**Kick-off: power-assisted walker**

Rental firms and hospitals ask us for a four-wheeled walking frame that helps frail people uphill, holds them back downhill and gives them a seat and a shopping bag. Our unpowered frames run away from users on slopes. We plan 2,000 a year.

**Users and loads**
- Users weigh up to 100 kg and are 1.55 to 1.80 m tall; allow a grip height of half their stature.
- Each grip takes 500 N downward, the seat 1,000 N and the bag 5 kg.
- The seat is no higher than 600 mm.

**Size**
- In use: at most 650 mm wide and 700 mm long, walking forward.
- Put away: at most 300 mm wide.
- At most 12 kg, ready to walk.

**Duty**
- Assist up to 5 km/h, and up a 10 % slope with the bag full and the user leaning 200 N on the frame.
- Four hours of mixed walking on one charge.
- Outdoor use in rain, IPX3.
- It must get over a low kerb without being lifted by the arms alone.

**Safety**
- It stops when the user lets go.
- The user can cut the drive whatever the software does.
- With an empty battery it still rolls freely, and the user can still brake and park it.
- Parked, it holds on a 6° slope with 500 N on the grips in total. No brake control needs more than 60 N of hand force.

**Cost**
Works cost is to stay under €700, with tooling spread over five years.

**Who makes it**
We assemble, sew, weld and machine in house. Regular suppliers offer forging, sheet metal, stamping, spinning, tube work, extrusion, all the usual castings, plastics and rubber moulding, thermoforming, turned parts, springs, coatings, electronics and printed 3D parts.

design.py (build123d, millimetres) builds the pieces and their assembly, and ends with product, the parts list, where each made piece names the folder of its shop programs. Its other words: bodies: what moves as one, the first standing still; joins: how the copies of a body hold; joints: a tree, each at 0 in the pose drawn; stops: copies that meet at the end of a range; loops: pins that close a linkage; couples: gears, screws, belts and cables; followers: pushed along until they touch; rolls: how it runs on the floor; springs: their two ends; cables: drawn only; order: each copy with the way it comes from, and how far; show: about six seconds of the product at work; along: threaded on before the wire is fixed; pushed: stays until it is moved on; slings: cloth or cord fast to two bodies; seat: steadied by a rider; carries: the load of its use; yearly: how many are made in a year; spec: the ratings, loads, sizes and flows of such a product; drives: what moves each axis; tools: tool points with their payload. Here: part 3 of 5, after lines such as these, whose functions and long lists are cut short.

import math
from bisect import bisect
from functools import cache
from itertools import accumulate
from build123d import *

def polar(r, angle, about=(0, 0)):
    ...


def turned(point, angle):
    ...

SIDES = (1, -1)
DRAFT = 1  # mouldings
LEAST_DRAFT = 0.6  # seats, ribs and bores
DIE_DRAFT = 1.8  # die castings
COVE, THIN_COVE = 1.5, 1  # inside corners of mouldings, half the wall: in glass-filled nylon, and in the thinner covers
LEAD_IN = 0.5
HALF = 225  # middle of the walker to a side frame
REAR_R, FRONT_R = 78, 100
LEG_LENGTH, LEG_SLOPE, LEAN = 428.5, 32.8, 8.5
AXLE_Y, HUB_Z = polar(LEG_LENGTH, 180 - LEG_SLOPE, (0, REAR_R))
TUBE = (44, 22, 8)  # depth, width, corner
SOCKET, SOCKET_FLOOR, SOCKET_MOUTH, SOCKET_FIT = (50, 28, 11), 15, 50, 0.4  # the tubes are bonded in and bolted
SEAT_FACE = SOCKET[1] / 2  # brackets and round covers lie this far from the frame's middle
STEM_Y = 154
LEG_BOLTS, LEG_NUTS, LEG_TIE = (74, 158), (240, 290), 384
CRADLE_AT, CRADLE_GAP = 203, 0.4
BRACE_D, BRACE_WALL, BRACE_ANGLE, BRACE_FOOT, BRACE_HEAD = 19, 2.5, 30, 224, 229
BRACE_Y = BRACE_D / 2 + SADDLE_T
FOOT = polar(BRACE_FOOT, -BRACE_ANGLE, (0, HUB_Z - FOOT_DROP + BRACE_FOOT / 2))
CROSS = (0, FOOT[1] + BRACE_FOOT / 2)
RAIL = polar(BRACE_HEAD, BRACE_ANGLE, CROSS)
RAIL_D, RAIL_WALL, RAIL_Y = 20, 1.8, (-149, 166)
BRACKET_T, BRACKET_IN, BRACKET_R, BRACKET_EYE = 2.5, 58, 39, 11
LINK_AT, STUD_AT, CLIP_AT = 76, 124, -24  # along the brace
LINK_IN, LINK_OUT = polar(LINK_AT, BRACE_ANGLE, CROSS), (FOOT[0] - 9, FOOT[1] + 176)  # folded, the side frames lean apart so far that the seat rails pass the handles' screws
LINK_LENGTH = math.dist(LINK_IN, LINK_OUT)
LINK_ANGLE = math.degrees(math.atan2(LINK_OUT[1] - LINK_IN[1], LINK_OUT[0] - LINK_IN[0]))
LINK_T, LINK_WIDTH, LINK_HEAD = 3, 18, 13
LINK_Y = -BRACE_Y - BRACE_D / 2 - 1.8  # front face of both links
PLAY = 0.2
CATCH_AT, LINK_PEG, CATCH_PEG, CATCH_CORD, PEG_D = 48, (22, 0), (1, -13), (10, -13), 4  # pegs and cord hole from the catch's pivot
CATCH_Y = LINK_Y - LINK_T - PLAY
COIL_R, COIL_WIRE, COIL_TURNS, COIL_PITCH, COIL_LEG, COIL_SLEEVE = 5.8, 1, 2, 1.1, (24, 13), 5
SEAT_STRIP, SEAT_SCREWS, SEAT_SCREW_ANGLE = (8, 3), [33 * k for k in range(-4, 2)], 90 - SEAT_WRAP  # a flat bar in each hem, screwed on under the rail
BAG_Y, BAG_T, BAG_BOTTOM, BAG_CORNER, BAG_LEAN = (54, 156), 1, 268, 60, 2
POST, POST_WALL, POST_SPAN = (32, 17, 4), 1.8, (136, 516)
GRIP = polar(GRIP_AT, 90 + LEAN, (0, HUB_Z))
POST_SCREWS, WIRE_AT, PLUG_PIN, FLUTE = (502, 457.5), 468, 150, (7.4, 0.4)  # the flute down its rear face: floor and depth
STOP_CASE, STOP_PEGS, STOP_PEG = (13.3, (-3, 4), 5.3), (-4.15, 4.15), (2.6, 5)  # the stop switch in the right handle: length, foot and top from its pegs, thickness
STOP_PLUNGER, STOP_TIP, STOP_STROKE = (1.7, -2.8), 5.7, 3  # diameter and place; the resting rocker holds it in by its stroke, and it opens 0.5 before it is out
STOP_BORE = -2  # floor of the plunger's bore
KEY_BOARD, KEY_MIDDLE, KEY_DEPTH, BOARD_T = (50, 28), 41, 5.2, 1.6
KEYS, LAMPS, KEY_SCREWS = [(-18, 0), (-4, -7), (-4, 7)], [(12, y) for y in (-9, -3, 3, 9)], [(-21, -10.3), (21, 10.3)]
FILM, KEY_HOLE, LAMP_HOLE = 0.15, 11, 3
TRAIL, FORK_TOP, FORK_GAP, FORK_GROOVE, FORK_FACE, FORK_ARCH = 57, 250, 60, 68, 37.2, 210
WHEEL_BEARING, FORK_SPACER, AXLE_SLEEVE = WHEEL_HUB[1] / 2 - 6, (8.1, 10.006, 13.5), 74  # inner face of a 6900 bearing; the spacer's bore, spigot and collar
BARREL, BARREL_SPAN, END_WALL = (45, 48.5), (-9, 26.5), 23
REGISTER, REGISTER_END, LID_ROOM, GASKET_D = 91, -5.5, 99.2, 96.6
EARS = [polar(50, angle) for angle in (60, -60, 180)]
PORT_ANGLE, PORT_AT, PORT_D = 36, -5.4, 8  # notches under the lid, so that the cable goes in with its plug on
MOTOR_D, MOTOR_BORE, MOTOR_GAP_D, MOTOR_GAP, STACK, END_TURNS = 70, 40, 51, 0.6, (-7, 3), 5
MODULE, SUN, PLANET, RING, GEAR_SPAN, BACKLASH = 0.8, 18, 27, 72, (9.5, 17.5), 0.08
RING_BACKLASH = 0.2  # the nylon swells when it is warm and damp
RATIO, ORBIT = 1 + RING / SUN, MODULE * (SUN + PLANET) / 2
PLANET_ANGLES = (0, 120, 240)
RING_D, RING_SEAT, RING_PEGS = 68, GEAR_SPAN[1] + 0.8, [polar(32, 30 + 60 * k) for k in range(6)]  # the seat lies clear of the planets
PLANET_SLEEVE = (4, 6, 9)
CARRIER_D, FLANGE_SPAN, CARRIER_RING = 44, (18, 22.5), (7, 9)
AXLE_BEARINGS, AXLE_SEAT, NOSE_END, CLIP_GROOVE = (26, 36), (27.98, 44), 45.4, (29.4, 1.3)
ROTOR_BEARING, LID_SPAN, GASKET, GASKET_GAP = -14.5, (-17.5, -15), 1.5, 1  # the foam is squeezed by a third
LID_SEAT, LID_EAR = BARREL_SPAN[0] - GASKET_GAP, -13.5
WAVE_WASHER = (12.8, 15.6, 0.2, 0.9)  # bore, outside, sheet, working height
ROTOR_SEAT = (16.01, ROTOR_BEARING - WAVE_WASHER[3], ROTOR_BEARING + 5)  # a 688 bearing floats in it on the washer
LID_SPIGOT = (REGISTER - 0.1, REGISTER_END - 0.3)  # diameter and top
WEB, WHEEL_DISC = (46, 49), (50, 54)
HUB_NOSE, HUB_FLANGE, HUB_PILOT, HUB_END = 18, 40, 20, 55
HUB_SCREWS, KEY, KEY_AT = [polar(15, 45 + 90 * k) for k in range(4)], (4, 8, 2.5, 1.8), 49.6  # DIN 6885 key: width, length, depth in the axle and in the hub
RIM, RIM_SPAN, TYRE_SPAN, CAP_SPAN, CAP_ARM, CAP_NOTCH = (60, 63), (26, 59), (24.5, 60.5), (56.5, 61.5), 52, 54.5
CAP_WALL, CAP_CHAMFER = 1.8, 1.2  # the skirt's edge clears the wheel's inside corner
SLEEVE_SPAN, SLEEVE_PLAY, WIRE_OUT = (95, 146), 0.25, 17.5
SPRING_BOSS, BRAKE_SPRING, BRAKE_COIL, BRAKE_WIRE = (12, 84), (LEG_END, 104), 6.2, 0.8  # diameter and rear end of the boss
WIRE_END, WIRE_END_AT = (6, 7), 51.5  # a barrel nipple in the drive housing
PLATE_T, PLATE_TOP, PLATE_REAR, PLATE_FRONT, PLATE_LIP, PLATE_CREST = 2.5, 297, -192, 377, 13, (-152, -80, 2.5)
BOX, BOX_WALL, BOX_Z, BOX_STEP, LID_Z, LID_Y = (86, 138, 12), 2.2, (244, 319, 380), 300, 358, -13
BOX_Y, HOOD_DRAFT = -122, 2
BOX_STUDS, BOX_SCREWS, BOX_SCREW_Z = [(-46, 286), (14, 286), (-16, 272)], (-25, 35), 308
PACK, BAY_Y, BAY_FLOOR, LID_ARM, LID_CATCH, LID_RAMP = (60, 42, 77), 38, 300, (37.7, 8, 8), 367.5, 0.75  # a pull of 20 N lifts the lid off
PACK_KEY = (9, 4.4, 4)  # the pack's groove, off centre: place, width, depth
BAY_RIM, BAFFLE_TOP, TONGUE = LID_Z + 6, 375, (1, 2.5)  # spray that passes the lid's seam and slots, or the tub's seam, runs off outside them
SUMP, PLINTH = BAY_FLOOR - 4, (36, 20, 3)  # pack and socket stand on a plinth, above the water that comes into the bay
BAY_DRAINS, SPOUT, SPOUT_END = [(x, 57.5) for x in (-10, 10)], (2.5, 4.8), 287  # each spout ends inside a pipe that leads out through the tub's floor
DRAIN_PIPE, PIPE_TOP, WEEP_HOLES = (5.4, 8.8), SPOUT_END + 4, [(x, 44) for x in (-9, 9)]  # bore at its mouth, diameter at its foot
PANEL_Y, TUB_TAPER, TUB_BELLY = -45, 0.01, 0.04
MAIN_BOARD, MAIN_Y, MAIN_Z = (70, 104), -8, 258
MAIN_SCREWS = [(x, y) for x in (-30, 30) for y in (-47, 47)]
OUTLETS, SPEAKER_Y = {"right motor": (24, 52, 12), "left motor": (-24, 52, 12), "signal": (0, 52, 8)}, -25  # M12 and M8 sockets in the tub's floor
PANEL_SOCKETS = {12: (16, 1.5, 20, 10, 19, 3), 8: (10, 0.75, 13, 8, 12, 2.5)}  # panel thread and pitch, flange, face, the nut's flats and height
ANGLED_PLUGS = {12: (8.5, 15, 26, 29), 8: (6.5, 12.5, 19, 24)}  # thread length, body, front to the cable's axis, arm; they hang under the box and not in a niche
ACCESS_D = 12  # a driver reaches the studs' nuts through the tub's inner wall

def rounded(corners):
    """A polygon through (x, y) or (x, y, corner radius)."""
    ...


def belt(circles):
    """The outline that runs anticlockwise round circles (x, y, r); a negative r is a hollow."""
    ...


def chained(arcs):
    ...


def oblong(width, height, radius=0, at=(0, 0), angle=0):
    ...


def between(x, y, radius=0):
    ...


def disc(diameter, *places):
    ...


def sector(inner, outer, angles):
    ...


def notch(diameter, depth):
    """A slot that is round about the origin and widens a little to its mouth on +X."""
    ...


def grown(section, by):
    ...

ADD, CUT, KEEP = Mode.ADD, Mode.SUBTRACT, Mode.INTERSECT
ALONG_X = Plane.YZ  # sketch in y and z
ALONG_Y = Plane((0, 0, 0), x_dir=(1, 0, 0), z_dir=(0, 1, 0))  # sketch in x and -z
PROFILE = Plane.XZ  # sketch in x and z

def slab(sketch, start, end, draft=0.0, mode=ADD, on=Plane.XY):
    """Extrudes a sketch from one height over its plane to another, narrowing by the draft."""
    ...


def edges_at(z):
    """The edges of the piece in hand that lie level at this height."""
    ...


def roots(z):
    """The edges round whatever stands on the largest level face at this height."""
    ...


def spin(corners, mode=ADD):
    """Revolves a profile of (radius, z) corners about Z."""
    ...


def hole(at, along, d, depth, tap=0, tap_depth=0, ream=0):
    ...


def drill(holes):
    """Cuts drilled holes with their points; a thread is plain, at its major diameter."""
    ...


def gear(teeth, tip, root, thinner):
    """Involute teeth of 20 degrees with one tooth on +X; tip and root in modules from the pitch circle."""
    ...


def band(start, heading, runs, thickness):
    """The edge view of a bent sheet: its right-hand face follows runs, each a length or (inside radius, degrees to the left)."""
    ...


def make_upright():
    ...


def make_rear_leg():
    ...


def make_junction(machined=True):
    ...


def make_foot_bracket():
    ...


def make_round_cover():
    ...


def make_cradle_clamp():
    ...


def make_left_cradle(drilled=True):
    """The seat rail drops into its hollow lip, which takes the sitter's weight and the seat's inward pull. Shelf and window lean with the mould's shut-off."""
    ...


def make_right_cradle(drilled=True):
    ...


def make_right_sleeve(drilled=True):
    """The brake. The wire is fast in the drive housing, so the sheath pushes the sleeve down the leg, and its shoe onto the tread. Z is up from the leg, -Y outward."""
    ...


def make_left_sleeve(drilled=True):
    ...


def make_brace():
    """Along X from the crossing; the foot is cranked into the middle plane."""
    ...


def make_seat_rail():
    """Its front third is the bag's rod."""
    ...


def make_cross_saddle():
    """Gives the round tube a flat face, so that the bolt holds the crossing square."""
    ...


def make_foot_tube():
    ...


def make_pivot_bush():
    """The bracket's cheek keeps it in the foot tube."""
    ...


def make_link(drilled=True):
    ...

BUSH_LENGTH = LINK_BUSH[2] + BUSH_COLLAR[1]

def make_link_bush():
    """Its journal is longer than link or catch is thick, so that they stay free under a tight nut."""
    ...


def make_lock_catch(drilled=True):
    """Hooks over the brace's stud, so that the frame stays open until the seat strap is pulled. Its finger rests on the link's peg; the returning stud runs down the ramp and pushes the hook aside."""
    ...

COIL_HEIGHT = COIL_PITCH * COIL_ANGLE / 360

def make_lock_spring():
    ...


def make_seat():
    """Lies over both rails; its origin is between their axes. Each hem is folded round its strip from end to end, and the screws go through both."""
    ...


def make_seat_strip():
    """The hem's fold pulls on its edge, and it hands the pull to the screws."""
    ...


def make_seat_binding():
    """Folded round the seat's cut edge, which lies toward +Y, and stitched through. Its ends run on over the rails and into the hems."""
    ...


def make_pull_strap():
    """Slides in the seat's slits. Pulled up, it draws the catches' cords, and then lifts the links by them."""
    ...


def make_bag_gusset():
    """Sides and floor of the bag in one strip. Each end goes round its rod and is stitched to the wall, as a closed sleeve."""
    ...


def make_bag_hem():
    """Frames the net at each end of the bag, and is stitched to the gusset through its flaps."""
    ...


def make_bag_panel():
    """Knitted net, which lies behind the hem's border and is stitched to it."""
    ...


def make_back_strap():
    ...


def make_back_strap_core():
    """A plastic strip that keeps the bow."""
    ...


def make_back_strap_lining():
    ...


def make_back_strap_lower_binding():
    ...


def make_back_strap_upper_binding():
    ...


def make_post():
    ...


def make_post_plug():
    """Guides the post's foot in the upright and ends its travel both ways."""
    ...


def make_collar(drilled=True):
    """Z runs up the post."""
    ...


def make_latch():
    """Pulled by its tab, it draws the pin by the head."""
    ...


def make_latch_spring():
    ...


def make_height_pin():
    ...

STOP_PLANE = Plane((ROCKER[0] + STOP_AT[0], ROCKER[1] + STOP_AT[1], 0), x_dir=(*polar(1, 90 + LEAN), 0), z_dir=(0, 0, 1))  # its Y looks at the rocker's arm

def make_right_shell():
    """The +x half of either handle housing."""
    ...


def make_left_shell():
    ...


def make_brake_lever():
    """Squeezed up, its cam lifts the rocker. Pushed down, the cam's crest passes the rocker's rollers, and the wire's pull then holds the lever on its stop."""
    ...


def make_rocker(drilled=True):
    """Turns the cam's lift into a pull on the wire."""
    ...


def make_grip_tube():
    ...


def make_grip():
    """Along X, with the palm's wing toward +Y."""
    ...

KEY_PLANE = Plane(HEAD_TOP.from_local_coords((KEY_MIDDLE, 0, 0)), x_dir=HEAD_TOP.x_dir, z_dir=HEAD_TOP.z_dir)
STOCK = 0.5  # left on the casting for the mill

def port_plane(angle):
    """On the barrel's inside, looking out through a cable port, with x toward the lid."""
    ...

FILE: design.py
def make_drive_lid(machined=True):
    """The motor's end shield. Its spigot, its pads and the bearing's seat are cut in one set-up."""
    outer, inner = LID_SPAN
    bore, floor, mouth = ROTOR_SEAT
    r, top = LID_SPIGOT[0] / 2, LID_SPIGOT[1]
    spigot = [(r, LID_SEAT), (r, top - LEAD_IN), (r - LEAD_IN, top)] if machined else [(r + 0.45, LID_SEAT), (r + 0.3, top)]
    with BuildPart() as lid:
        spin([(0, outer), (45.9, outer, 1.2), (46.1, LID_EAR + 1.2), (GASKET_D / 2 - 0.1, LID_EAR + 1.2), (GASKET_D / 2, LID_SEAT), *spigot, (43.3, top), (43, inner, 1), (0, inner)])
        for side in SIDES:  # gaps for the grommets
            slab(oblong(12, 15, 0, polar(r, side * PORT_ANGLE), side * PORT_ANGLE), top, LID_SEAT, DIE_DRAFT, CUT)
        slab(rounded([(GASKET_D / 2 - 0.35, LID_SEAT), (GASKET_D / 2 - 0.45, LID_EAR), (GASKET_D, LID_EAR), (GASKET_D, LID_SEAT)]), -10, 10, mode=CUT, on=PROFILE)  # flat for the gate
        slab(disc(10, *EARS), LID_SEAT, LID_EAR, DIE_DRAFT)
        with BuildPart():  # the screws draw these pads onto the housing, beside the gasket
            slab(disc(9, *EARS), LID_SEAT, BARREL_SPAN[0] + (0 if machined else 0.3))
            slab(disc(GASKET_D + 1), LID_SEAT, top, mode=CUT)
        slab(disc(4.6, *EARS), LID_EAR, BARREL_SPAN[0] + 1, DIE_DRAFT, CUT)
        slab(disc(bore + 5.4), inner, mouth, DIE_DRAFT)
        slab(disc(bore - STOCK), mouth, inner, DIE_DRAFT, CUT)
        if machined:
            slab(disc(bore), mouth, floor, mode=CUT)
            slab(disc(bore + 2 * LEAD_IN), mouth, mouth - LEAD_IN, 45, CUT)
    return lid.part


def make_lid_gasket():
    """Closed-cell EPDM foam, drawn at its free thickness."""
    with BuildPart() as gasket:
        slab(disc(GASKET_D), 0, GASKET)
        slab(disc(REGISTER + 0.2), 0, GASKET, mode=CUT)
        slab(disc(4.2, *EARS), 0, GASKET, mode=CUT)
    return gasket.part


def make_ring_gear():
    """Floats on the planets: its pegs take the torque, and the stator holds it in by its skirt.."""
    r, foot = RING_D / 2 - 0.3, STACK[1] + PLAY
    with BuildPart() as ring:
        spin([(0, GEAR_SPAN[0]), (r - 1.7, GEAR_SPAN[0]), (r - 1.6, foot), (r - 0.1, foot), (r, GEAR_SPAN[0]), (r - 0.1, RING_SEAT), (r - 3, RING_SEAT), (r - 3.3, GEAR_SPAN[1]), (0, GEAR_SPAN[1])])
        slab(gear(RING, 1.25, 0.85, -RING_BACKLASH), *GEAR_SPAN, mode=CUT)
        slab(disc(2.6, *RING_PEGS), RING_SEAT, RING_SEAT + 3, 2)
        slab(rounded([(r - 0.55, foot), (r + 1, foot), (r + 1, RING_SEAT), (r - 0.55, RING_SEAT), (r - 0.45, GEAR_SPAN[0])]), -10, 10, mode=CUT, on=PROFILE)  # flat that keeps the gate's vestige off the bore
    return ring.part


def make_planet():
    with BuildPart() as planet:
        slab(gear(PLANET, 1, 1.25, BACKLASH), *GEAR_SPAN)
        slab(disc(15.6), GEAR_SPAN[1], GEAR_SPAN[0] + 2.5, 2, CUT)
        slab(disc(10.4), GEAR_SPAN[0] + 2.5, GEAR_SPAN[1] + 0.3, 2)
        slab(disc(PLANET_SLEEVE[1] + 0.15), GEAR_SPAN[0], GEAR_SPAN[1] + 0.3, mode=CUT)  # runs greased on its sleeve
    return planet.part


SUN_SPAN = (GEAR_SPAN[0] - 0.3, GEAR_SPAN[1] + 0.1)
SUN_TIP = MODULE * (SUN + 2) / 2
ROTOR_SPAN = (STACK[0] - 2, STACK[1] + 2)
SUN_PROFILE = [(0, ROTOR_BEARING), (3.6, ROTOR_BEARING), (4.003, ROTOR_BEARING + 0.4), (4.003, ROTOR_BEARING + 5), (4.7, ROTOR_BEARING + 5), (5.015, ROTOR_BEARING + 6), (5.015, ROTOR_SPAN[1]), (6, ROTOR_SPAN[1]),
               (6, SUN_SPAN[0]), (SUN_TIP, SUN_SPAN[0]), (SUN_TIP, SUN_SPAN[1]), (3.3, SUN_SPAN[1]), (3.3, FLANGE_SPAN[0]), (2.494, FLANGE_SPAN[0]), (2.494, FLANGE_SPAN[0] + 4.2), (2, FLANGE_SPAN[0] + 4.9), (0, FLANGE_SPAN[0] + 4.9)]


def make_sun_shaft():
    """The motor's shaft, with the sun gear cut on it. Its pilot slides into the 685 bearing."""
    with BuildPart() as shaft:
        spin(SUN_PROFILE)
        with BuildPart(mode=CUT):
            slab(disc(2 * SUN_TIP + 2), *SUN_SPAN)
            slab(gear(SUN, 1, 1.25, BACKLASH), *SUN_SPAN, mode=CUT)
    return shaft.part


HUB_RECESS = (17, ROTOR_SEAT[2] + 0.8)  # over the lid's boss
ROTOR_HUB_OUTSIDE = [(MOTOR_BORE / 2 - 0.5, ROTOR_SPAN[1]), (MOTOR_BORE / 2 - 0.015, ROTOR_SPAN[1] - 0.5), (MOTOR_BORE / 2 - 0.015, ROTOR_SPAN[0]), (21.5, ROTOR_SPAN[0]), (21.5, ROTOR_SPAN[0] - 1.5)]


def make_rotor_hub():
    with BuildPart() as hub:
        spin([(5, ROTOR_SPAN[1]), *ROTOR_HUB_OUTSIDE, (HUB_RECESS[0], ROTOR_SPAN[0] - 1.5), HUB_RECESS, (5, HUB_RECESS[1])])
    return hub.part


PLANETS = [polar(ORBIT, angle) for angle in PLANET_ANGLES]
AXLE_END = HUB_END - 0.5
AXLE_OUTSIDE = [(5.5, AXLE_END), (5.99, AXLE_END - 0.5), (5.99, AXLE_SEAT[1] + 0.3), (6, AXLE_SEAT[1]), (6, AXLE_BEARINGS[0]), (8, AXLE_BEARINGS[0]), (8, FLANGE_SPAN[1]),
                (CARRIER_D / 2, FLANGE_SPAN[1]), (CARRIER_D / 2, FLANGE_SPAN[0])]
KEY_FLOOR = 6 - KEY[2]
PILOT_SEAT = (10.99, FLANGE_SPAN[0] + 5)  # a 685 bearing
AXLE_HOLES = [*[hole((*at, FLANGE_SPAN[0]), (0, 0, 1), 3.8, 7, ream=3.98) for at in PLANETS], hole((0, 0, AXLE_END), (0, 0, -1), 4.2, 15, 5, 11)]


def key_outline():
    return belt([(0, KEY_AT + way * (KEY[1] - KEY[0]) / 2, KEY[0] / 2) for way in SIDES])


def make_axle():
    """Planet carrier and wheel axle in one."""
    with BuildPart() as axle:
        spin([(0, AXLE_END), *AXLE_OUTSIDE, (PILOT_SEAT[0] / 2, FLANGE_SPAN[0]), (PILOT_SEAT[0] / 2, PILOT_SEAT[1]), (4.5, PILOT_SEAT[1]), (4.5, PILOT_SEAT[1] + 0.6), (0, PILOT_SEAT[1] + 0.6)])
        slab(key_outline(), KEY_FLOOR, 7, mode=CUT, on=ALONG_X)
        drill(AXLE_HOLES)
    return axle.part


CARRIER_HOLES = [hole((*at, CARRIER_RING[1]), (0, 0, -1), 3.8, 5, ream=3.98) for at in PLANETS]


def make_carrier_ring(drilled=True):
    """Ties the planets' pins together."""
    with BuildPart() as ring:
        slab(disc(CARRIER_D + 2), *CARRIER_RING)
        slab(disc(22), *CARRIER_RING, mode=CUT)
        if drilled:
            drill(CARRIER_HOLES)
    return ring.part


HUB_OUTSIDE = [(HUB_PILOT / 2, HUB_END), (HUB_PILOT / 2, WHEEL_DISC[0]), (HUB_FLANGE / 2, WHEEL_DISC[0]), (HUB_FLANGE / 2, WEB[0]), (HUB_NOSE / 2, WEB[0]), (HUB_NOSE / 2, AXLE_SEAT[1] + LEAD_IN), (HUB_NOSE / 2 - LEAD_IN, AXLE_SEAT[1])]
HUB_BORE = [(6 + LEAD_IN, AXLE_SEAT[1]), (6, AXLE_SEAT[1] + LEAD_IN)]
HUB_HOLES = [hole((*at, WHEEL_DISC[0]), (0, 0, -1), 3.3, 8, 4, 5.5) for at in HUB_SCREWS]


def make_wheel_hub():
    """The axle's screw clamps it against the bearings' inner rings, and a key drives it."""
    with BuildPart() as hub:
        spin([(6, HUB_END), *HUB_OUTSIDE, *HUB_BORE])
        slab(between((0, 6 + KEY[3]), (-KEY[0] / 2, KEY[0] / 2)), AXLE_SEAT[1], HUB_END, mode=CUT)
        drill(HUB_HOLES)
    return hub.part


def make_rear_wheel():
    """Screwed to the hub's flange. The inside is."""
    (inner, outer), (seat, face), pilot, flange = RIM, WHEEL_DISC, HUB_PILOT / 2 + 0.05, HUB_FLANGE / 2
    with BuildPart() as wheel:
        spin([(pilot, seat + LEAD_IN), (pilot + LEAD_IN, seat), (flange + 0.6, seat, 0.6), (flange + 0.8, WEB[0]), (inner - 0.2, WEB[0], COVE), (inner + 0.05, RIM_SPAN[0]), (outer, RIM_SPAN[0]), (outer + 0.3, WEB[0]),
              (outer + 2.5, WEB[0] + 0.3), (outer + 2.5, WEB[1] - 0.3), (outer + 0.3, WEB[1]), (outer, RIM_SPAN[1]), (inner + 0.2, RIM_SPAN[1]), (inner, WEB[1], COVE), (flange + 4, WEB[1]), (flange + 3.8, face, 1), (pilot, face)])
        for k in range(6):
            slab(oblong(33, 2.2, 0, polar(38.5, 60 * k + 30), 60 * k + 30), WEB[1], face, DRAFT)
        fillet([e for e in edges_at(WEB[1]) if e.length < inner], THIN_COVE)  # roots of the ribs and the hub
        slab(disc(4.4, *HUB_SCREWS), seat, face, mode=CUT)
        for side in SIDES:
            slab(between((side * (CAP_ARM - 1.2), side * (CAP_ARM + 1.6)), (-4.3, 4.3)), *WEB, mode=CUT)
    return wheel.part


def make_rear_tyre():
    low, high = TYRE_SPAN
    with BuildPart() as tyre:
        spin([(RIM[0] + 1.5, RIM_SPAN[0]), (RIM[1], low, 1), (REAR_R - 0.8, low + 0.4, 10), (REAR_R, (low + high) / 2), (REAR_R - 0.8, high - 0.4, 10), (RIM[1], high, 1), (RIM[0] + 1.5, RIM_SPAN[1])])
        add(make_rear_wheel(), mode=CUT)
    return tyre.part

def make_wheel_cap():
    edge, crown = CAP_SPAN
    r, wall, flat = RIM[0] - 0.3, CAP_WALL, 4
    sphere = ((r - flat) ** 2 + (crown - edge) ** 2) / 2 / (crown - edge)
    height = lambda x: crown - sphere + math.sqrt(sphere ** 2 - (x - flat) ** 2)
    with BuildPart() as cap:
        with BuildSketch(PROFILE):
            with BuildLine():
                ThreePointArc((flat, crown), (r / 2, height(r / 2)), (r - 0.15, edge))
                Polyline((r - 0.15, edge), (r, WEB[1] + CAP_CHAMFER), (r - CAP_CHAMFER, WEB[1]), (r - wall, WEB[1]), (r - wall - 0.15, height(r - wall) - wall))
                ThreePointArc((r - wall - 0.15, height(r - wall) - wall), (r / 2, height(r / 2) - wall), (flat, crown - wall))
                Polyline((flat, crown - wall), (0, crown - wall), (0, crown), (flat, crown))
            make_face()
        revolve(axis=Axis.Z)
        fillet(edges_at(height(r - wall) - wall), THIN_COVE)
        for side in SIDES:  # snap arms, each behind a notch in the skirt
            slab(between((side * (CAP_ARM + 1), side * (r - 1)), (-4, 4)), height(r - 1) - 0.5, CAP_NOTCH)
            slab(oblong(8.6, 12, 0, (0, CAP_NOTCH - 6)), side * (r + 1), side * (CAP_ARM + 1.7), LEAST_DRAFT, CUT, ALONG_X)
            snap_arm(side, CAP_ARM, height(CAP_ARM) - 1, WEB[0], 0, 8)
    return cap.part


def snap_arm(side, x, root, catch, y, width, ramp=0):
    """An arm from root to beyond catch, where its barb looks outward. With a ramp behind the barb, a pull frees it."""
    way = math.copysign(1, catch - root)
    tip = catch + way * ramp
    slab(between((side * (x - 0.1), side * (x + 1.65)), (y - width / 2, y + width / 2)), root, tip + way * 2.5, 0.55)
    barb = [(x + 1, catch - way * 1.4 * ramp), (x + 2.1, tip), (x + 2.1, tip + way * 0.4), (x + 1, tip + way * 2.5)]
    slab(rounded([(side * a, b) for a, b in barb]), -y - width / 2 + 0.4, -y + width / 2 - 0.4, on=PROFILE)


def make_brake_spring():
    """Round the bare wire, between the drive housing and the sleeve."""
    return make_ring(BRAKE_COIL - 2 * BRAKE_WIRE, BRAKE_COIL, BRAKE_SPRING[1] - BRAKE_SPRING[0])


# ---- Battery box

def on_leg(y, z):
    """A point of the side's plane, along and above the leg."""
    return turned((y - AXLE_Y, z - REAR_R), -LEG_SLOPE)


PLATE_UNDER = -TUBE[0] / 2 - 1  # on the heads of the rivet nuts
PLATE_FOOT = PLATE_UNDER + PLATE_T  # the lower bend starts here
PLATE_EDGE = PLATE_REAR + PLATE_T  # and the rear one here
PLATE_CORNER = on_leg(PLATE_EDGE, PLATE_TOP)
PLATE_LIP_LENGTH, PLATE_FLANGE = 121, 16
PLATE_LIP_END = polar(PLATE_LIP_LENGTH, -90 - LEG_SLOPE, PLATE_CORNER)
PLATE_FACE = [(PLATE_LIP_END[0] + 6, PLATE_FOOT), (PLATE_FRONT, PLATE_FOOT), (PLATE_FRONT, PLATE_CORNER[1] - (PLATE_FRONT - PLATE_CORNER[0]) * math.tan(math.radians(LEG_SLOPE))),
              *[on_leg(y + way * lift, PLATE_TOP + lift) for y, way in ((PLATE_CREST[1], -1), (PLATE_CREST[0], 1)) for lift in (0, PLATE_CREST[2])[::-way]], PLATE_CORNER, PLATE_LIP_END]
PLATE_STUDS = [on_leg(BOX_Y + y, z) for y, z in BOX_STUDS]


def make_box_plate():
    """X runs up the leg; Z = 0 is the face toward the box. One flange goes under the leg, one stiffens the rear edge."""
    with BuildPart() as plate:
        slab(rounded(PLATE_FACE), 0, PLATE_T)
        slab(band((PLATE_FOOT, PLATE_T), 180, [(PLATE_T, -90), PLATE_FLANGE], PLATE_T), PLATE_FACE[0][0], PLATE_FRONT, on=ALONG_X)
        down = polar(1, -90 - LEG_SLOPE)
        rear = Plane((*PLATE_CORNER, 0), x_dir=(*polar(1, -LEG_SLOPE), 0), z_dir=(*down, 0))
        slab(band((0, PLATE_T), 180, [(PLATE_T, 90), PLATE_LIP - 2 * PLATE_T], PLATE_T), 0, PLATE_LIP_LENGTH, on=rear)
        slab(disc(4, *PLATE_STUDS), 0, PLATE_T, mode=CUT)
        slab(disc(5.5, *[(u, -PLATE_T - TUBE[1] / 2) for u in LEG_NUTS]), PLATE_UNDER - 5, PLATE_UNDER + 1, mode=CUT, on=ALONG_Y)
    return plate.part


def tub_plan(z, inset):
    """The tub narrows downward, least on the side that lies on the plate."""
    drop = BOX_Z[1] - z
    x, y = BOX[0] / 2 - inset, BOX[1] / 2 - inset - drop * 0.03
    return Pos(0, 0, z) * between((-x + drop * TUB_TAPER + max(BOX_STEP - z, 0) * TUB_BELLY, x - drop * TUB_TAPER), (-y, y), BOX[2] - inset)


TUB_INWARD = Vector(1, 0, TUB_TAPER + TUB_BELLY).normalized()  # square to the inner wall
ACCESS = [((BOX_Z[1] - z) * TUB_TAPER + (BOX_STEP - z) * TUB_BELLY - BOX[0] / 2, y, z) for y, z in BOX_STUDS]
TUB_HOLES = [*[hole((BOX[0] / 2, y, z), (-1, 0, 0), 4.4, 5) for y, z in BOX_STUDS], *[hole(at, TUB_INWARD, ACCESS_D, 8) for at in ACCESS],
             *[hole((side * BOX[0] / 2, y, BOX_SCREW_Z), (-side, 0, 0), 3.4, 5) for side in SIDES for y in BOX_SCREWS]]
TUB_FACES = [side * (BOX[0] / 2 + 0.3 - (BOX_Z[1] - BOX_SCREW_Z - 2) * TUB_TAPER) for side in SIDES]
BOX_FLOOR = BOX_Z[0] + BOX_WALL
GRILLE = [(0, SPEAKER_Y), *[polar(r, 360 * k / count, (0, SPEAKER_Y)) for r, count in ((6, 6), (12, 12)) for k in range(count)]]


def make_tub(drilled=True):
    """Holds the main board and the loudspeaker."""
    low, high = BOX_Z[:2]
    with BuildPart() as tub:
        loft([tub_plan(low, 0), tub_plan(BOX_STEP, 0)], ruled=True)
        fillet(tub.faces().sort_by(Axis.Z)[0].edges(), 4)
        loft([tub_plan(BOX_STEP, -0.3), tub_plan(high, -0.3)], ruled=True)
        with BuildPart(mode=CUT):
            loft([tub_plan(z, BOX_WALL) for z in (BOX_FLOOR, BOX_STEP, high)], ruled=True)
            fillet(faces().sort_by(Axis.Z)[0].edges(), 2)
        with BuildPart():
            slab(oblong(*grown(BOX, TONGUE[0] - BOX_WALL)), high, high + TONGUE[1], HOOD_DRAFT)
            slab(oblong(*grown(BOX, -BOX_WALL)), high, high + TONGUE[1], mode=CUT)
        with BuildPart(mode=CUT):  # the service flap's outline on the rear wall
            slab(rounded([(-31, low - 1), (3, low - 1), (2.4, BOX_STEP - 5, 3), (-30.4, BOX_STEP - 5, 3)]), BOX[1] / 2 - 4, BOX[1] / 2 + 1, on=PROFILE)
            loft([tub_plan(low - 1, 0.5), tub_plan(BOX_STEP, 0.5)], ruled=True, mode=CUT)
        posts = [(x, y + MAIN_Y) for x, y in MAIN_SCREWS]  # inside
        slab(disc(6.6, *posts), BOX_FLOOR, MAIN_Z, DRAFT)
        slab(disc(2.3, *posts), MAIN_Z, BOX_FLOOR + 1, mode=CUT)
        slab(disc(39.4, (0, SPEAKER_Y)), BOX_FLOOR, BOX_FLOOR + 3)
        slab(disc(36.2, (0, SPEAKER_Y)), BOX_FLOOR + 1, BOX_FLOOR + 3, mode=CUT)
        slab(disc(31.2, (0, SPEAKER_Y)), BOX_FLOOR, BOX_FLOOR + 3, mode=CUT)
        slab(disc(3, *GRILLE), low, BOX_FLOOR, mode=CUT)
        slab(disc(2, *WEEP_HOLES), low, BOX_FLOOR, mode=CUT)
        slab(disc(DRAIN_PIPE[1], *BAY_DRAINS), BOX_FLOOR, PIPE_TOP, LEAST_DRAFT)
        slab(disc(DRAIN_PIPE[0], *BAY_DRAINS), PIPE_TOP, BOX_FLOOR, LEAST_DRAFT, CUT)
        slab(disc(DRAIN_PIPE[0] + LEAD_IN, *BAY_DRAINS), PIPE_TOP, PIPE_TOP - LEAD_IN, 30, CUT)
        slab(disc(DRAIN_PIPE[0] - 1, *BAY_DRAINS), low, BOX_FLOOR, mode=CUT)
        for x, y, size in OUTLETS.values():
            slab(disc(PANEL_SOCKETS[size][0] + 0.2, (x, y)), low, BOX_FLOOR, mode=CUT)
        if drilled:
            drill(TUB_HOLES)
    return tub.part


TAB_T, TAB_END = 3, BOX_SCREW_Z - 5
TAB_X = BOX[0] / 2 - BOX_WALL - 0.2 - (BOX_Z[1] - BOX_SCREW_Z) * TUB_TAPER
HOOD_HOLES = [hole((side * TAB_X, y, BOX_SCREW_Z), (-side, 0, 0), 4, 5) for side in SIDES for y in BOX_SCREWS]  # for heat-set inserts
BAY = (PACK[0] + 2, PACK[1] + 2, 4)
SOCKET_WINDOW, SOCKET_DEPTH = (24, 8), 11
SOCKET_FLANGE, SOCKET_GASKET = (SOCKET_WINDOW[0] + 5, SOCKET_WINDOW[1] + 5), (1.5, 1)  # the gasket free and squeezed


def hood_body(inset):
    slab(oblong(*grown(BOX, 0.3 - inset)), BOX_Z[1], BOX_Z[2] - inset, HOOD_DRAFT)
    fillet(faces().sort_by(Axis.Z)[-1].edges(), max(3.2 - inset, THIN_COVE + 0.3))


def lid_room(inset):
    slab(rounded([(LID_Y + inset - 0.4, BOX_Z[2] + 1), (LID_Y + inset, LID_Z + inset, THIN_COVE - inset), (90, LID_Z + inset), (90, BOX_Z[2] + 1)]), -50, 50, mode=CUT, on=ALONG_X)


def make_hood(drilled=True):
    """Carries the setting keys at the rear and the battery's bay at the front."""
    with BuildPart() as hood:
        hood_body(0)
        lid_room(0)
        with BuildPart(mode=CUT):  # inside
            hood_body(BOX_WALL)
            lid_room(-BOX_WALL)
            fillet(edges_at(LID_Z - BOX_WALL).sort_by(Axis.Y)[-1], THIN_COVE)  # runs on round the deck and the step
            for side in SIDES:
                for y in BOX_SCREWS:
                    slab(between((side * (TAB_X - TAB_T - 0.7), side * 50), (y - 5.7, y + 5.7)), BOX_Z[2], BOX_Z[1], 0.55, CUT)
        with BuildPart(mode=CUT):  # rebate for the tub's tongue
            slab(oblong(*grown(BOX, TONGUE[0] - BOX_WALL + 0.25)), BOX_Z[1], BOX_Z[1] + TONGUE[1] + 0.3, HOOD_DRAFT)
            slab(oblong(*grown(BOX, -BOX_WALL - 0.2)), BOX_Z[1], BOX_Z[1] + TONGUE[1] + 0.3, mode=CUT)
        for side in SIDES:
            for y in BOX_SCREWS:
                slab(between((side * (TAB_X - TAB_T - 0.1), side * (TAB_X + 0.1)), (y - 5.1, y + 5.1)), BOX_Z[1], TAB_END, 0.55)
        slab(oblong(*grown(BAY, 1.9), (0, BAY_Y)), LID_Z, SUMP - BOX_WALL, LEAST_DRAFT)
        fillet(edges_at(SUMP - BOX_WALL), THIN_COVE + 1)
        fillet(roots(LID_Z - BOX_WALL), THIN_COVE)
        slab(oblong(*grown(BAY, 1.9)[:2], 0, (0, BAY_Y)), LID_Z, BAY_RIM, LEAST_DRAFT)
        for side in SIDES:  # baffles behind the lid's slots; their ends hold the lid's rear wall
            slab(between((side * (BAY[0] / 2 + 0.1), side * (BAY[0] / 2 + 1.9)), (LID_Y + BOX_WALL + 0.7, BAY_Y + BAY[1] / 2 - BAY[2])), LID_Z, BAFFLE_TOP, LEAST_DRAFT)
        fillet([e for e in roots(LID_Z) if e.length > BAY[2]], THIN_COVE)
        with BuildPart():  # lip that locates the lid's front
            room = BOX_WALL + (LID_Z - BOX_Z[1]) * math.tan(math.radians(HOOD_DRAFT))
            slab(oblong(*grown(BOX, -room)), LID_Z, LID_Z + 2, 5)
            slab(oblong(*grown(BOX, -room - 1.6)), LID_Z, LID_Z + 2, mode=CUT)
            slab(between((-50, 50), (BAY_Y + 10, 90)), LID_Z, LID_Z + 2, mode=KEEP)
        slab(oblong(*BAY, (0, BAY_Y)), BAY_RIM, SUMP, LEAST_DRAFT, CUT)
        slab(oblong(*PLINTH, (0, BAY_Y)), SUMP, BAY_FLOOR, DRAFT)
        fillet(edges_at(SUMP), THIN_COVE)
        slab(oblong(*grown(PLINTH, -BOX_WALL), (0, BAY_Y)), SUMP - BOX_WALL, BAY_FLOOR - BOX_WALL, DRAFT, CUT)
        slab(oblong(PACK_KEY[1] - 1, PACK_KEY[2] + 1.2, 0, (PACK_KEY[0], BAY_Y - BAY[1] / 2 + PACK_KEY[2] / 2 - 0.4)), SUMP, BAY_RIM - 2, LEAST_DRAFT)  # stops a pack that is turned round
        slab(oblong(*SOCKET_WINDOW, 0, (0, BAY_Y)), BAY_FLOOR, BAY_FLOOR - BOX_WALL, mode=CUT)
        slab(disc(SPOUT[1], *BAY_DRAINS), SUMP - BOX_WALL + 0.5, SPOUT_END, 2)
        slab(disc(SPOUT[0], *BAY_DRAINS), SUMP + THIN_COVE, SPOUT_END, mode=CUT)
        for side in SIDES:
            snap_arm(side, LID_ARM[0], LID_Z - 0.5, LID_CATCH, *LID_ARM[1:], LID_RAMP)
        top, posts = BOX_Z[2], [(x, y + PANEL_Y) for x, y in KEY_SCREWS]
        slab(disc(5.4, *posts), top - BOX_WALL, top - KEY_DEPTH)
        slab(disc(1.7, *posts), top - KEY_DEPTH, top, mode=CUT)
        for places, d in ((KEYS, KEY_HOLE), (LAMPS, LAMP_HOLE)):
            slab(disc(d, *[(x, y + PANEL_Y) for x, y in places]), top, top - BOX_WALL, mode=CUT)
        with BuildPart(mode=CUT):  # thumb groove, deepest toward the lid
            slab(chained([[Vector(-33, -24), Vector(0, -16), Vector(33, -24)], [Vector(33, -25.5), Vector(0, -25.4), Vector(-33, -25.5)]]), top, top - 2)
            slab(rounded([(-26, top), (-26, top - 0.3), (-15, top - 1.1), (-15, top)]), -40, 40, mode=KEEP, on=ALONG_X)
        slab(between((-3, 3), (-BOX[1] / 2 - 1, 4 - BOX[1] / 2)), top, top - 1, mode=CUT)  # notch in the rear edge
        if drilled:
            drill(HOOD_HOLES)
    return hood.part


def lid_heel():
    """What the lid's rear edge leaves free for the hood's inside corner."""
    rear = LID_Y + 0.3
    return rounded([(-90, LID_Z), (rear + THIN_COVE, LID_Z), (rear - 0.2, LID_Z + THIN_COVE + 0.2), (-90, LID_Z + THIN_COVE + 0.2)])


def make_battery_lid():
    with BuildPart() as lid:
        for inset, mode in ((0, ADD), (BOX_WALL, CUT)):
            with BuildPart(mode=mode):
                hood_body(inset)
                rear = LID_Y + 0.3 + inset
                slab(rounded([(rear, LID_Z), (90, LID_Z), (90, BOX_Z[2]), (rear + 0.3, BOX_Z[2])]), -50, 50, mode=KEEP, on=ALONG_X)
                if inset:
                    fillet(faces().sort_by(Axis.Y)[0].edges().sort_by(Axis.Z)[1:], THIN_COVE)
        slab(lid_heel(), -50, 50, mode=CUT, on=ALONG_X)
        for side in SIDES:
            slab(oblong(25, 4, 1.5, (LID_ARM[1], LID_CATCH + 1.8)), side * 45, side * 38, 2, CUT, ALONG_X)  # takes the hood's barb, and a fingertip
    return lid.part


def make_main_board():
    with BuildPart() as board:
        slab(oblong(*MAIN_BOARD, 5), 0, BOARD_T)
        slab(disc(3.2, *MAIN_SCREWS), 0, BOARD_T, mode=CUT)
    return board.part


# ---- Bought parts

@cache
def make_ring(bore, outside, length):
    with BuildPart() as ring:
        slab(disc(outside), 0, length)
        slab(disc(bore), 0, length, mode=CUT)
    return ring.part


def hexagon(flats):
    return rounded([polar(flats / math.sqrt(3), 60 * k) for k in range(6)])


HEADS = {"ISO7380": {3: (5.7, 1.65), 4: (7.6, 2.2), 5: (9.5, 2.75), 6: (10.5, 3.3)}, "ISO7045": {4: (8, 3.1), 5: (9.5, 3.7)}, "ISO4762": {5: (8.5, 5)},
         "TAPPING": {2.2: (4.2, 1.83), 2.9: (5.5, 2.41), 3.5: (6.6, 2.9), 4.2: (8, 3.49)}, "ISO4017": {5: (8, 3.5), 6: (10, 4)}, "ISO4014": {8: (13, 5.3)}}
NUTS = {4: (7, 3.2, 5), 5: (8, 4.7, 6.2), 6: (10, 5.2, 7), 8: (13, 6.8, 9.2)}
BEARINGS = {"6001": (12, 17.1, 28, 8), "6900": (10, 13.8, 22, 6), "688": (8, 10.6, 16, 5), "685": (5, 6.9, 11, 5)}


@cache
def make_screw(name):
    standard, size = name.split()
    d, length = map(float, size.lstrip("M").split("x"))
    wide, high = HEADS[standard][d]
    tip = [(0, -length), (0.1 * d, -length), (d / 2, 0.8 * d - length)] if standard == "TAPPING" else [(0, -length), (d / 2 - 0.5, -length), (d / 2, 0.5 - length)]
    head = {"ISO7380": [(wide / 2, 0.3 * high, 0.3), (0.22 * wide, high)], "ISO4762": [(wide / 2, high, 0.5)]}.get(standard, [(wide / 2, 0.6 * high, 1), (0.3 * wide, high)])
    with BuildPart() as screw:
        if standard in ("ISO4014", "ISO4017"):
            spin([*tip, (d / 2, 0), (0, 0)])
            slab(hexagon(wide), 0, high)
        else:
            spin([*tip, (d / 2, 0), (wide / 2, 0), *head, (0, high)])
            if standard in ("ISO7045", "TAPPING"):
                for angle in (0, 90):
                    slab(oblong(0.5 * wide, 0.12 * wide, angle=angle), high, 0.4 * high, mode=CUT)
            else:
                slab(hexagon(0.63 * d), high, 0.4 * high, mode=CUT)
    return screw.part


@cache
def make_lock_nut(d):
    flats, body, high = NUTS[d]
    with BuildPart() as nut:
        slab(hexagon(flats), 0, body)
        slab(disc(0.94 * flats), body, high, 15)
        slab(disc(d), 0, high, mode=CUT)
    return nut.part


@cache
def make_dowel(d, length):
    with BuildPart() as dowel:
        spin([(0, 0), (0.4 * d, 0), (d / 2, 0.1 * d), (d / 2, length - 0.1 * d), (0.4 * d, length), (0, length)])
    return dowel.part


def make_inner_ring(size):
    bore, middle, _, width = BEARINGS[size]
    return make_ring(bore, middle, width)


def make_outer_ring(size):
    _, middle, outside, width = BEARINGS[size]
    with BuildPart() as ring:
        spin([(middle / 2 + 0.1, 0.3), (outside / 2 - 1.3, 0.3), (outside / 2 - 1.3, 0), (outside / 2, 0), (outside / 2, width), (outside / 2 - 1.3, width), (outside / 2 - 1.3, width - 0.3), (middle / 2 + 0.1, width - 0.3)])
    return ring.part


def make_turned(profile):
    with BuildPart() as part:
        spin(profile)
    return part.part


@cache
def make_circlip(bore, outside, thickness):
    with BuildPart() as clip:
        slab(sector(bore / 2, outside / 2, (20, 340)), 0, thickness)
    return clip.part


def make_wave_washer():
    bore, outside, sheet, high = WAVE_WASHER
    rim = lambda d: Edge.make_spline([(*polar(d / 2, turn), (high - sheet) / 2 * (1 + math.cos(math.radians(3 * turn)))) for turn in range(0, 360, 10)], periodic=True)
    with BuildPart() as washer:
        extrude(Face.make_surface_from_curves(rim(bore), rim(outside)), sheet, dir=(0, 0, 1))
    return washer.part


def make_wire_end():
    with BuildPart() as nipple:
        slab(disc(WIRE_END[0]), -WIRE_END[1] / 2, WIRE_END[1] / 2)
        slab(disc(WIRE_D), -WIRE_END[0], WIRE_END[0], mode=CUT, on=ALONG_X)
    return nipple.part


def make_key():
    with BuildPart() as key:
        slab(key_outline(), KEY_FLOOR, KEY_FLOOR + KEY[0], on=ALONG_X)
    return key.part


def make_sleeve_bolt():
    with BuildPart() as bolt:
        spin([(3, -AXLE_SLEEVE), (3.5, -AXLE_SLEEVE), (4, LEAD_IN - AXLE_SLEEVE), (4, 0), (7, 0), (7, 1), (3.5, 3), (0, 3), (0, 20 - AXLE_SLEEVE), (3, 20 - AXLE_SLEEVE)])
        slab(hexagon(5), 3, 0.5, mode=CUT)
    return bolt.part


def make_adjuster():
    """M5 barrel adjuster with its lock nut; the sheath sits in the cup."""
    with BuildPart() as adjuster:
        spin([(1, -12), (2.5, -12), (2.5, 16), (3.6, 16), (3.6, 30), (2.6, 30), (2.6, 22), (1, 22)])
        for low, high in ((0, 3), (16, 21)):
            slab(hexagon(8), low, high)
        slab(disc(2), 0, 22, mode=CUT)
    return adjuster.part


def make_grommet(diameter, depth, wall, bore):
    """Slides into a notch, and the cover closes its flat side. Without a bore it is a blind plug."""
    with BuildPart() as grommet:
        slab(notch(diameter, depth), 0, wall)
        for face, way in ((0, -1), (wall, 1)):
            slab(notch(diameter + 2.4, depth), face, face + way * 1.2)
        if bore:
            slab(disc(bore), -1.2, wall + 1.2, mode=CUT)
    return grommet.part


def make_stator():
    with BuildPart() as stack:
        slab(disc(MOTOR_D), *STACK)
        slab(disc(MOTOR_GAP_D), *STACK, mode=CUT)
        with Locations((0, 0, sum(STACK) / 2)):
            with PolarLocations(MOTOR_GAP_D / 2, 18):
                Box(2.4, 1.2, STACK[1] - STACK[0], mode=CUT)
    return stack.part


WINDINGS = (MOTOR_GAP_D / 2 + 1.3, MOTOR_D / 2 - 3.4)


def make_windings():
    with BuildPart() as windings:
        for face, way in zip(STACK, (-1, 1)):
            spin([(WINDINGS[0], face), (WINDINGS[1], face), (WINDINGS[1], face + way * END_TURNS, 1.5), (WINDINGS[0], face + way * END_TURNS, 1.5)])
            with Locations((0, 0, face + way * END_TURNS)):
                with PolarLocations(sum(WINDINGS) / 2, 18):
                    Box(9, 1, 1.5 * END_TURNS, mode=CUT)
    return windings.part


def make_hall_board():
    top = STACK[0] - END_TURNS
    with BuildPart() as board:
        slab(sector(MOTOR_GAP_D / 2 + 0.3, WINDINGS[1] - 1, (-80, 80)), top, top - 1.2)
        for angle in (-12, 0, 12):
            slab(oblong(0.9, 2.8, 0, polar(MOTOR_GAP_D / 2 + 0.8, angle), angle), top, STACK[0] - 0.2)
    return board.part


def make_rotor():
    outer = MOTOR_GAP_D / 2 - MOTOR_GAP
    with BuildPart() as rotor:
        slab(disc(2 * outer), *ROTOR_SPAN)
        slab(disc(MOTOR_BORE), *ROTOR_SPAN, mode=CUT)
        with Locations((0, 0, sum(ROTOR_SPAN) / 2)):
            with PolarLocations(outer, 20):
                Box(5.4, 0.5, ROTOR_SPAN[1] - ROTOR_SPAN[0], mode=CUT)
    return rotor.part


def make_speaker():
    return make_turned([(0, 0.8), (6, 2.4), (15.6, 0.6), (15.6, 0), (18, 0), (18, 1.2), (15.3, 1.2), (14.9, 3.5), (8, 3.5), (8, 5.5), (0, 5.5)])


def make_battery():
    with BuildPart() as pack:
        slab(oblong(*PACK[:2], 6), 0, PACK[2])
        fillet(pack.faces().sort_by(Axis.Z)[-1].edges(), 2)
        slab(oblong(SOCKET_FLANGE[0] + 0.4, SOCKET_FLANGE[1] + 0.4), 0, 8, mode=CUT)
        slab(oblong(PACK_KEY[1], 2 * PACK_KEY[2], 0, (PACK_KEY[0], -PACK[1] / 2)), 0, BAY_RIM - BAY_FLOOR, mode=CUT)
        for side in SIDES:  # finger holds
            slab(oblong(36, 7, 3, (0, PACK[2] - 7)), side * PACK[1] / 2, side * (PACK[1] / 2 - 2), mode=CUT, on=PROFILE)
    return pack.part


def make_battery_socket():
    """Snaps into the bay's plinth, over its gasket; its blades stand in the pack's slot."""
    with BuildPart() as socket:
        slab(oblong(*SOCKET_FLANGE), SOCKET_GASKET[1], 2.5)
        slab(oblong(SOCKET_WINDOW[0] - 0.2, SOCKET_WINDOW[1] - 0.2), SOCKET_GASKET[1], -SOCKET_DEPTH)
        for side in SIDES:
            end = SOCKET_WINDOW[0] / 2
            slab(between((side * (end - 2.2), side * end), (-2.4, 2.4)), 0, 1.5 - SOCKET_DEPTH, mode=CUT)
            tongue = [(end - 1.1, 1 - SOCKET_DEPTH), (end - 0.1, 1 - SOCKET_DEPTH), (end + 0.5, -BOX_WALL), (end - 0.5, -BOX_WALL)]
            slab(rounded([(side * x, z) for x, z in tongue]), -2, 2, on=PROFILE)
        for x in (-8, 0, 8):
            slab(oblong(0.8, 6, 0, (x, 0)), 2.5, 8)
    return socket.part


def make_socket_gasket():
    with BuildPart() as gasket:
        slab(oblong(*SOCKET_FLANGE), 0, SOCKET_GASKET[0])
        slab(oblong(*SOCKET_WINDOW), 0, SOCKET_GASKET[0], mode=CUT)
    return gasket.part


def make_stop_switch():
    length, height, thick = STOP_CASE
    with BuildPart() as case:
        slab(between((-length / 2, length / 2), height, 0.5), -thick / 2, thick / 2)
        slab(disc(STOP_PEG[0], *[(x, 0) for x in STOP_PEGS]), thick / 2, thick / 2 + STOP_PEG[1])
        slab(disc(STOP_PLUNGER[0] + 0.1, (STOP_PLUNGER[1], 0)), height[1], STOP_BORE, mode=CUT, on=ALONG_Y)
    return case.part


def make_stop_plunger():
    r, foot = STOP_PLUNGER[0] / 2, STOP_BORE + 0.6
    return make_turned([(0, foot), (r, foot), (r, STOP_TIP, 0.5), (0, STOP_TIP)])


@cache
def make_panel_socket(size):
    """Goes in from behind the panel, which lies on Z = 0."""
    outside, _, flange, face, *_ = PANEL_SOCKETS[size]
    floor = face - ANGLED_PLUGS[size][0] - 0.5
    return make_turned([(0, floor), (size / 2, floor), (size / 2, face), (outside / 2, face), (outside / 2, 0), (flange / 2, 0), (flange / 2, -2), (size / 2, -2), (size / 2, -2 - face), (0, -2 - face)])


@cache
def make_socket_nut(size):
    outside, *_, flats, high = PANEL_SOCKETS[size]
    with BuildPart() as nut:
        slab(hexagon(flats), 0, high)
        slab(disc(outside), 0, high, mode=CUT)
    return nut.part


@cache
def make_angled_plug(size):
    """Z = 0 lies on the socket's face; the cable leaves along +X."""
    reach, body, turn, arm = ANGLED_PLUGS[size]
    with BuildPart() as plug:
        spin([(0, -reach), (size / 2, -reach), (size / 2, 0), (body / 2, 0), (body / 2, turn - reach + body / 2, 3), (0, turn - reach + body / 2)])
        slab(disc(body - 2, (0, turn - reach)), 0, arm, 3, on=ALONG_X)
    return plug.part


def make_access_plug():
    r = ACCESS_D / 2
    return make_turned([(0, -1.2), (r + 2, -1.2), (r + 2, 0), (r, 0), (r, BOX_WALL), (r + 1.2, BOX_WALL), (r - 0.5, BOX_WALL + 2), (0, BOX_WALL + 2)])


def make_rivet_nut():
    return make_turned([(2.8, 1), (5, 1), (5, 0), (3.5, 0), (3.5, -12), (2.5, -12), (2.5, -6.5), (2.8, -6.5)])


CLIP_EYE = (9.5, 3.8)  # a P-clip's cable, from its screw


def make_p_clip():
    with BuildPart() as clip:
        slab(rounded([(-5, -5, 4.5), (CLIP_EYE[0], -5), (CLIP_EYE[0], 5), (-5, 5, 4.5)]), 0, 2)
        slab(disc(2 * CLIP_EYE[1], CLIP_EYE), -5, 5, on=PROFILE)
        slab(disc(5.2, CLIP_EYE), -5, 5, mode=CUT, on=PROFILE)
        slab(disc(5.3), 0, 2, mode=CUT)
    return clip.part


def make_rail_cap():
    r = RAIL_D / 2
    return make_turned([(0, 0), (r - 0.02, 0), (r - 0.02, -6), (r + 1.5, -6), (r + 1.5, 2.2, 1.5), (0, 2.2)])


@cache
def make_cable_tie(width, first, second=0):
    """Round a tube or a cable, and a second one that lies on its +X side."""
    with BuildPart() as tie:
        for more, mode in ((1, ADD), (0, CUT)):
            loop = belt([(0, 0, first / 2 + more), ((first + second) / 2, 0, second / 2 + 0.2 + more)]) if second else disc(first + 2 * more)
            slab(loop, -width / 2, width / 2, mode=mode)
        slab(between((-first / 2 - 4.5, -first / 2 - 0.5), (-2.2, 2.2)), -width / 2 - 0.8, width / 2 + 0.8)
    return tie.part


def make_leg_tie():
    """Round the junction's socket and the brake's sheath, which slides in it."""
    v, out, r = SOCKET[0] / 2 - SOCKET[2], SOCKET[1] / 2 - SOCKET[2], SOCKET[2]
    with BuildPart() as tie:
        for more, mode in ((1, ADD), (0, CUT)):
            corners = [(-v, out, r + more), (-v, -out, r + more), (v, -out, r + more), (*SHEATH_ON_LEG, SHEATH_D / 2 + 0.5 + more)]
            slab(belt(corners), -1.8, 1.8, mode=mode, on=ALONG_X)
        slab(oblong(4, 4.4, 0, (-SOCKET[0] / 2 - 2.5, 0)), -2.6, 2.6, on=ALONG_X)
    return tie.part


# ---- Where the pieces stand

def frame(origin, x_dir, z_dir):
    return Plane(origin, x_dir=x_dir, z_dir=z_dir).location


def facing(origin, z_dir):
    return Plane(origin, z_dir=z_dir).location


def spot(place, *point):
    """A point of a piece, in the product's frame."""
    return [round(v, 3) for v in (place * Pos(*point)).position]


def heading(place, *way):
    return [round(v, 4) for v in (place * Pos(*way)).position - place.position]


ACROSS, AHEAD, UP, BACK = (1, 0, 0), (0, 1, 0), (0, 0, 1), (0, -1, 0)
OVER = Rot(180, 0, 0)
SIDE = {s: frame((s * HALF, 0, HUB_Z), AHEAD, ACROSS) for s in SIDES}
STEM = {s: Pos(s * HALF, STEM_Y, FORK_TOP) for s in SIDES}
UPRIGHT = {s: SIDE[s] * Rot(0, 0, LEAN) for s in SIDES}
HANDLE = {s: SIDE[s] * Pos(GRIP[0], GRIP[1] - HUB_Z) for s in SIDES}
LEG = {s: frame((s * HALF, AXLE_Y, REAR_R), (0, *polar(1, LEG_SLOPE)), ACROSS) for s in SIDES}
DRIVE = {1: LEG[1], -1: LEG[-1] * OVER}
BRACKET = {s: frame((s * (HALF - SEAT_FACE), 0, HUB_Z), (0, -s, 0), (-s, 0, 0)) for s in SIDES}
CLAMP = {s: UPRIGHT[s] * Pos(0, CRADLE_AT) * Rot(0, 90 - 90 * s, 0) for s in SIDES}
COLLARS = {s: UPRIGHT[s] * Rot(-90, 0, 0) for s in SIDES}
SLEEVE = {s: LEG[s] * Rot(-90, 0, 0) for s in SIDES}
HAND = {s: HANDLE[s] * Rot(-90 * s, 0, 0) for s in SIDES}  # the wing points inward
HEAD = frame((HALF, *GRIP), AHEAD, UP)
FRONT_WHEEL = {s: frame((s * HALF, STEM_Y - TRAIL, FRONT_R), AHEAD, ACROSS) for s in SIDES}
PLATE = LEG[1] * Pos(0, 0, -TUBE[1] / 2 - PLATE_T)
TUB = Pos(HALF - TUBE[1] / 2 - PLATE_T, BOX_Y, BOX_Z[1]) * Rot(0, -math.degrees(TUB_TAPER), 0) * Pos(-BOX[0] / 2, 0, -BOX_Z[1])  # its wall lies flat on the plate
KEY_PANELS = [HEAD * KEY_PLANE.location, TUB * Pos(0, PANEL_Y, BOX_Z[2])]
MAIN = TUB * Pos(0, MAIN_Y, MAIN_Z)
BAY_PLACE = TUB * Pos(0, BAY_Y, BAY_FLOOR)

# A brace is counted to the side of its seat rail: the right one is the rear tube. Its Y looks at the other brace.
RISE = polar(1, BRACE_ANGLE)
BRACE = {s: frame((0, -s * BRACE_Y, CROSS[1]), (s * RISE[0], 0, RISE[1]), (-s * RISE[1], 0, RISE[0])) for s in SIDES}
RAILS = {s: frame((s * RAIL[0], 0, RAIL[1]), (s * polar(1, SEAT_SCREW_ANGLE)[0], 0, polar(1, SEAT_SCREW_ANGLE)[1]), AHEAD) for s in SIDES}
BRACE_REAR = {s: -s * BRACE_Y - BRACE_D / 2 for s in SIDES}
LINK_SLOPE = polar(1, LINK_ANGLE)
LINK = {s: frame((s * LINK_IN[0], LINK_Y - LINK_T / 2, LINK_IN[1]), (s * LINK_SLOPE[0], 0, LINK_SLOPE[1]), (0, -s, 0)) for s in SIDES}  # Z = 0 is its middle
CATCH = {s: LINK[s] * Pos(CATCH_AT, 0, s * (LINK_T + PLAY)) for s in SIDES}
BUSHES = [(0, LINK_Y + PLAY), (LINK_LENGTH, LINK_Y + PLAY), (CATCH_AT, LINK_Y - LINK_T)]  # along a link, and the face that each stands on: brace's washer or spacer, lug's sleeve, link
COIL_Y = BUSHES[2][1] - BUSH_LENGTH  # the spring's sleeve starts here
COIL = {s: CATCH[s] * Pos(0, 0, s * (CATCH_Y - LINK_T / 2 - COIL_Y + COIL_SLEEVE / 2) - COIL_HEIGHT / 2) for s in SIDES}
STOP = HANDLE[1] * STOP_PLANE.location
BAG_ENDS = [frame((0, BAG_Y[1] + 2 * BAG_T, 0), ACROSS, BACK), frame((0, BAG_Y[0] - 2 * BAG_T, 0), (-1, 0, 0), AHEAD)]  # Z looks into the bag
FOOT_FACE = BRACKET_IN / 2 + BRACKET_T


def on_brace(s, along, y, way):
    """On a hole of a brace, at y, looking forward (1) or back (-1)."""
    x, _, z = spot(BRACE[s], along, 0, 0)
    return facing((x, y, z), (0, way, 0))


def on_link(s, at, y, way):
    x, _, z = spot(LINK[s], *at, 0)
    return facing((x, y, z), (0, way, 0))


def on_foot(s, y, way):
    return facing((s * FOOT[0], y, FOOT[1]), (0, way, 0))


def across(place, at, z, way=0):
    """On a hole across a side frame, at z, looking away from the middle."""
    return place * Pos(*at, z) * Rot(90 - math.copysign(90, way or z), 0, 0)


def under_leg(s, u, depth):
    return LEG[s] * Pos(u, -TUBE[0] / 2 - depth) * Rot(90, 0, 0) * Rot(0, 0, 90 * s)


def port(s, way):
    """In a drive housing's wall, below the leg (-1) or above it (1)."""
    return DRIVE[s] * port_plane(s * way * PORT_ANGLE).location


CLIP_BASE = {1: 1 + PLATE_T, -1: 1}  # the right clips lie on the box plate
BRACE_CLIP = BRACE[1] * Pos(CLIP_AT, -BRACE_D / 2) * Rot(90, 0, 0) * Rot(0, 0, 90)
WIRE_D, SHEATH_D, SIGNAL_D, MOTOR_CABLE_D, LEAD_D, PHASE_D, SHIELDED_D, STOP_LEAD_D = 1.5, 5, 3.5, 5, 1.2, 1.8, 1.8, 1
SHEATH_ON_LEG = (29, WIRE_OUT)  # above the leg's middle and outward, at its tie
TIES = [(-80, 0), (-165, BRACE_Y)]  # on a brace
LOOP_TIES = [frame(at, (0, *polar(1, slope + 90)), (0, *polar(1, slope))) for at, slope in  # bind the signal cable to the right brake's sheath
             ((spot(UPRIGHT[1], POST[0] / 2 + 30, WIRE_AT, 0), LEAN), ((231, 137, 714), -43), ((236, 134, 500), -117), ((238, 62, 402), -135))]
WIRE_LUG = {s: LEG[s] * Pos(SLEEVE_SPAN[1], 0, s * WIRE_OUT) * Rot(0, 90, 0) for s in SIDES}
WASHER, THICK_WASHER, SHIM = 1, 1.6, 2

PORT_GROMMET = (PORT_D, PORT_AT - BARREL_SPAN[0], BARREL[1] - BARREL[0] + 0.2)
OUTLET = {name: TUB * Pos(x, y, BOX_FLOOR) * OVER for name, (x, y, _) in OUTLETS.items()}
OUTLET_PLUG = {name: OUTLET[name] * Pos(0, 0, PANEL_SOCKETS[size][3]) * Rot(0, 0, 0 if x > 0 else -90) for name, (x, _, size) in OUTLETS.items()}  # the right motor's looks outward, the others forward
MOTORS = ("right motor", "left motor")
RELIEF = 3.25  # a tie on the cable bears on the inside of its grommet

if __name__ == "__main__":
    upright, rear_leg, junction, foot_bracket, round_cover = make_upright(), make_rear_leg(), make_junction(), make_foot_bracket(), make_round_cover()
    cradle_clamp, right_cradle, left_cradle, right_sleeve, left_sleeve = make_cradle_clamp(), make_right_cradle(), make_left_cradle(), make_right_sleeve(), make_left_sleeve()
    brace, seat_rail, foot_tube, pivot_bush, link, lock_catch, lock_spring = make_brace(), make_seat_rail(), make_foot_tube(), make_pivot_bush(), make_link(), make_lock_catch(), make_lock_spring()
    link_bush, lower_binding, upper_binding = make_link_bush(), make_back_strap_lower_binding(), make_back_strap_upper_binding()
    seat, pull_strap, bag_gusset, bag_panel, bag_hem, back_strap = make_seat(), make_pull_strap(), make_bag_gusset(), make_bag_panel(), make_bag_hem(), make_back_strap()
    cross_saddle, seat_strip, seat_binding, back_strap_core, back_strap_lining = make_cross_saddle(), make_seat_strip(), make_seat_binding(), make_back_strap_core(), make_back_strap_lining()
    post, post_plug, collar, latch, height_pin, latch_spring = make_post(), make_post_plug(), make_collar(), make_latch(), make_height_pin(), make_latch_spring()
    right_shell, left_shell, brake_lever, rocker, grip_tube, grip = make_right_shell(), make_left_shell(), make_brake_lever(), make_rocker(), make_grip_tube(), make_grip()
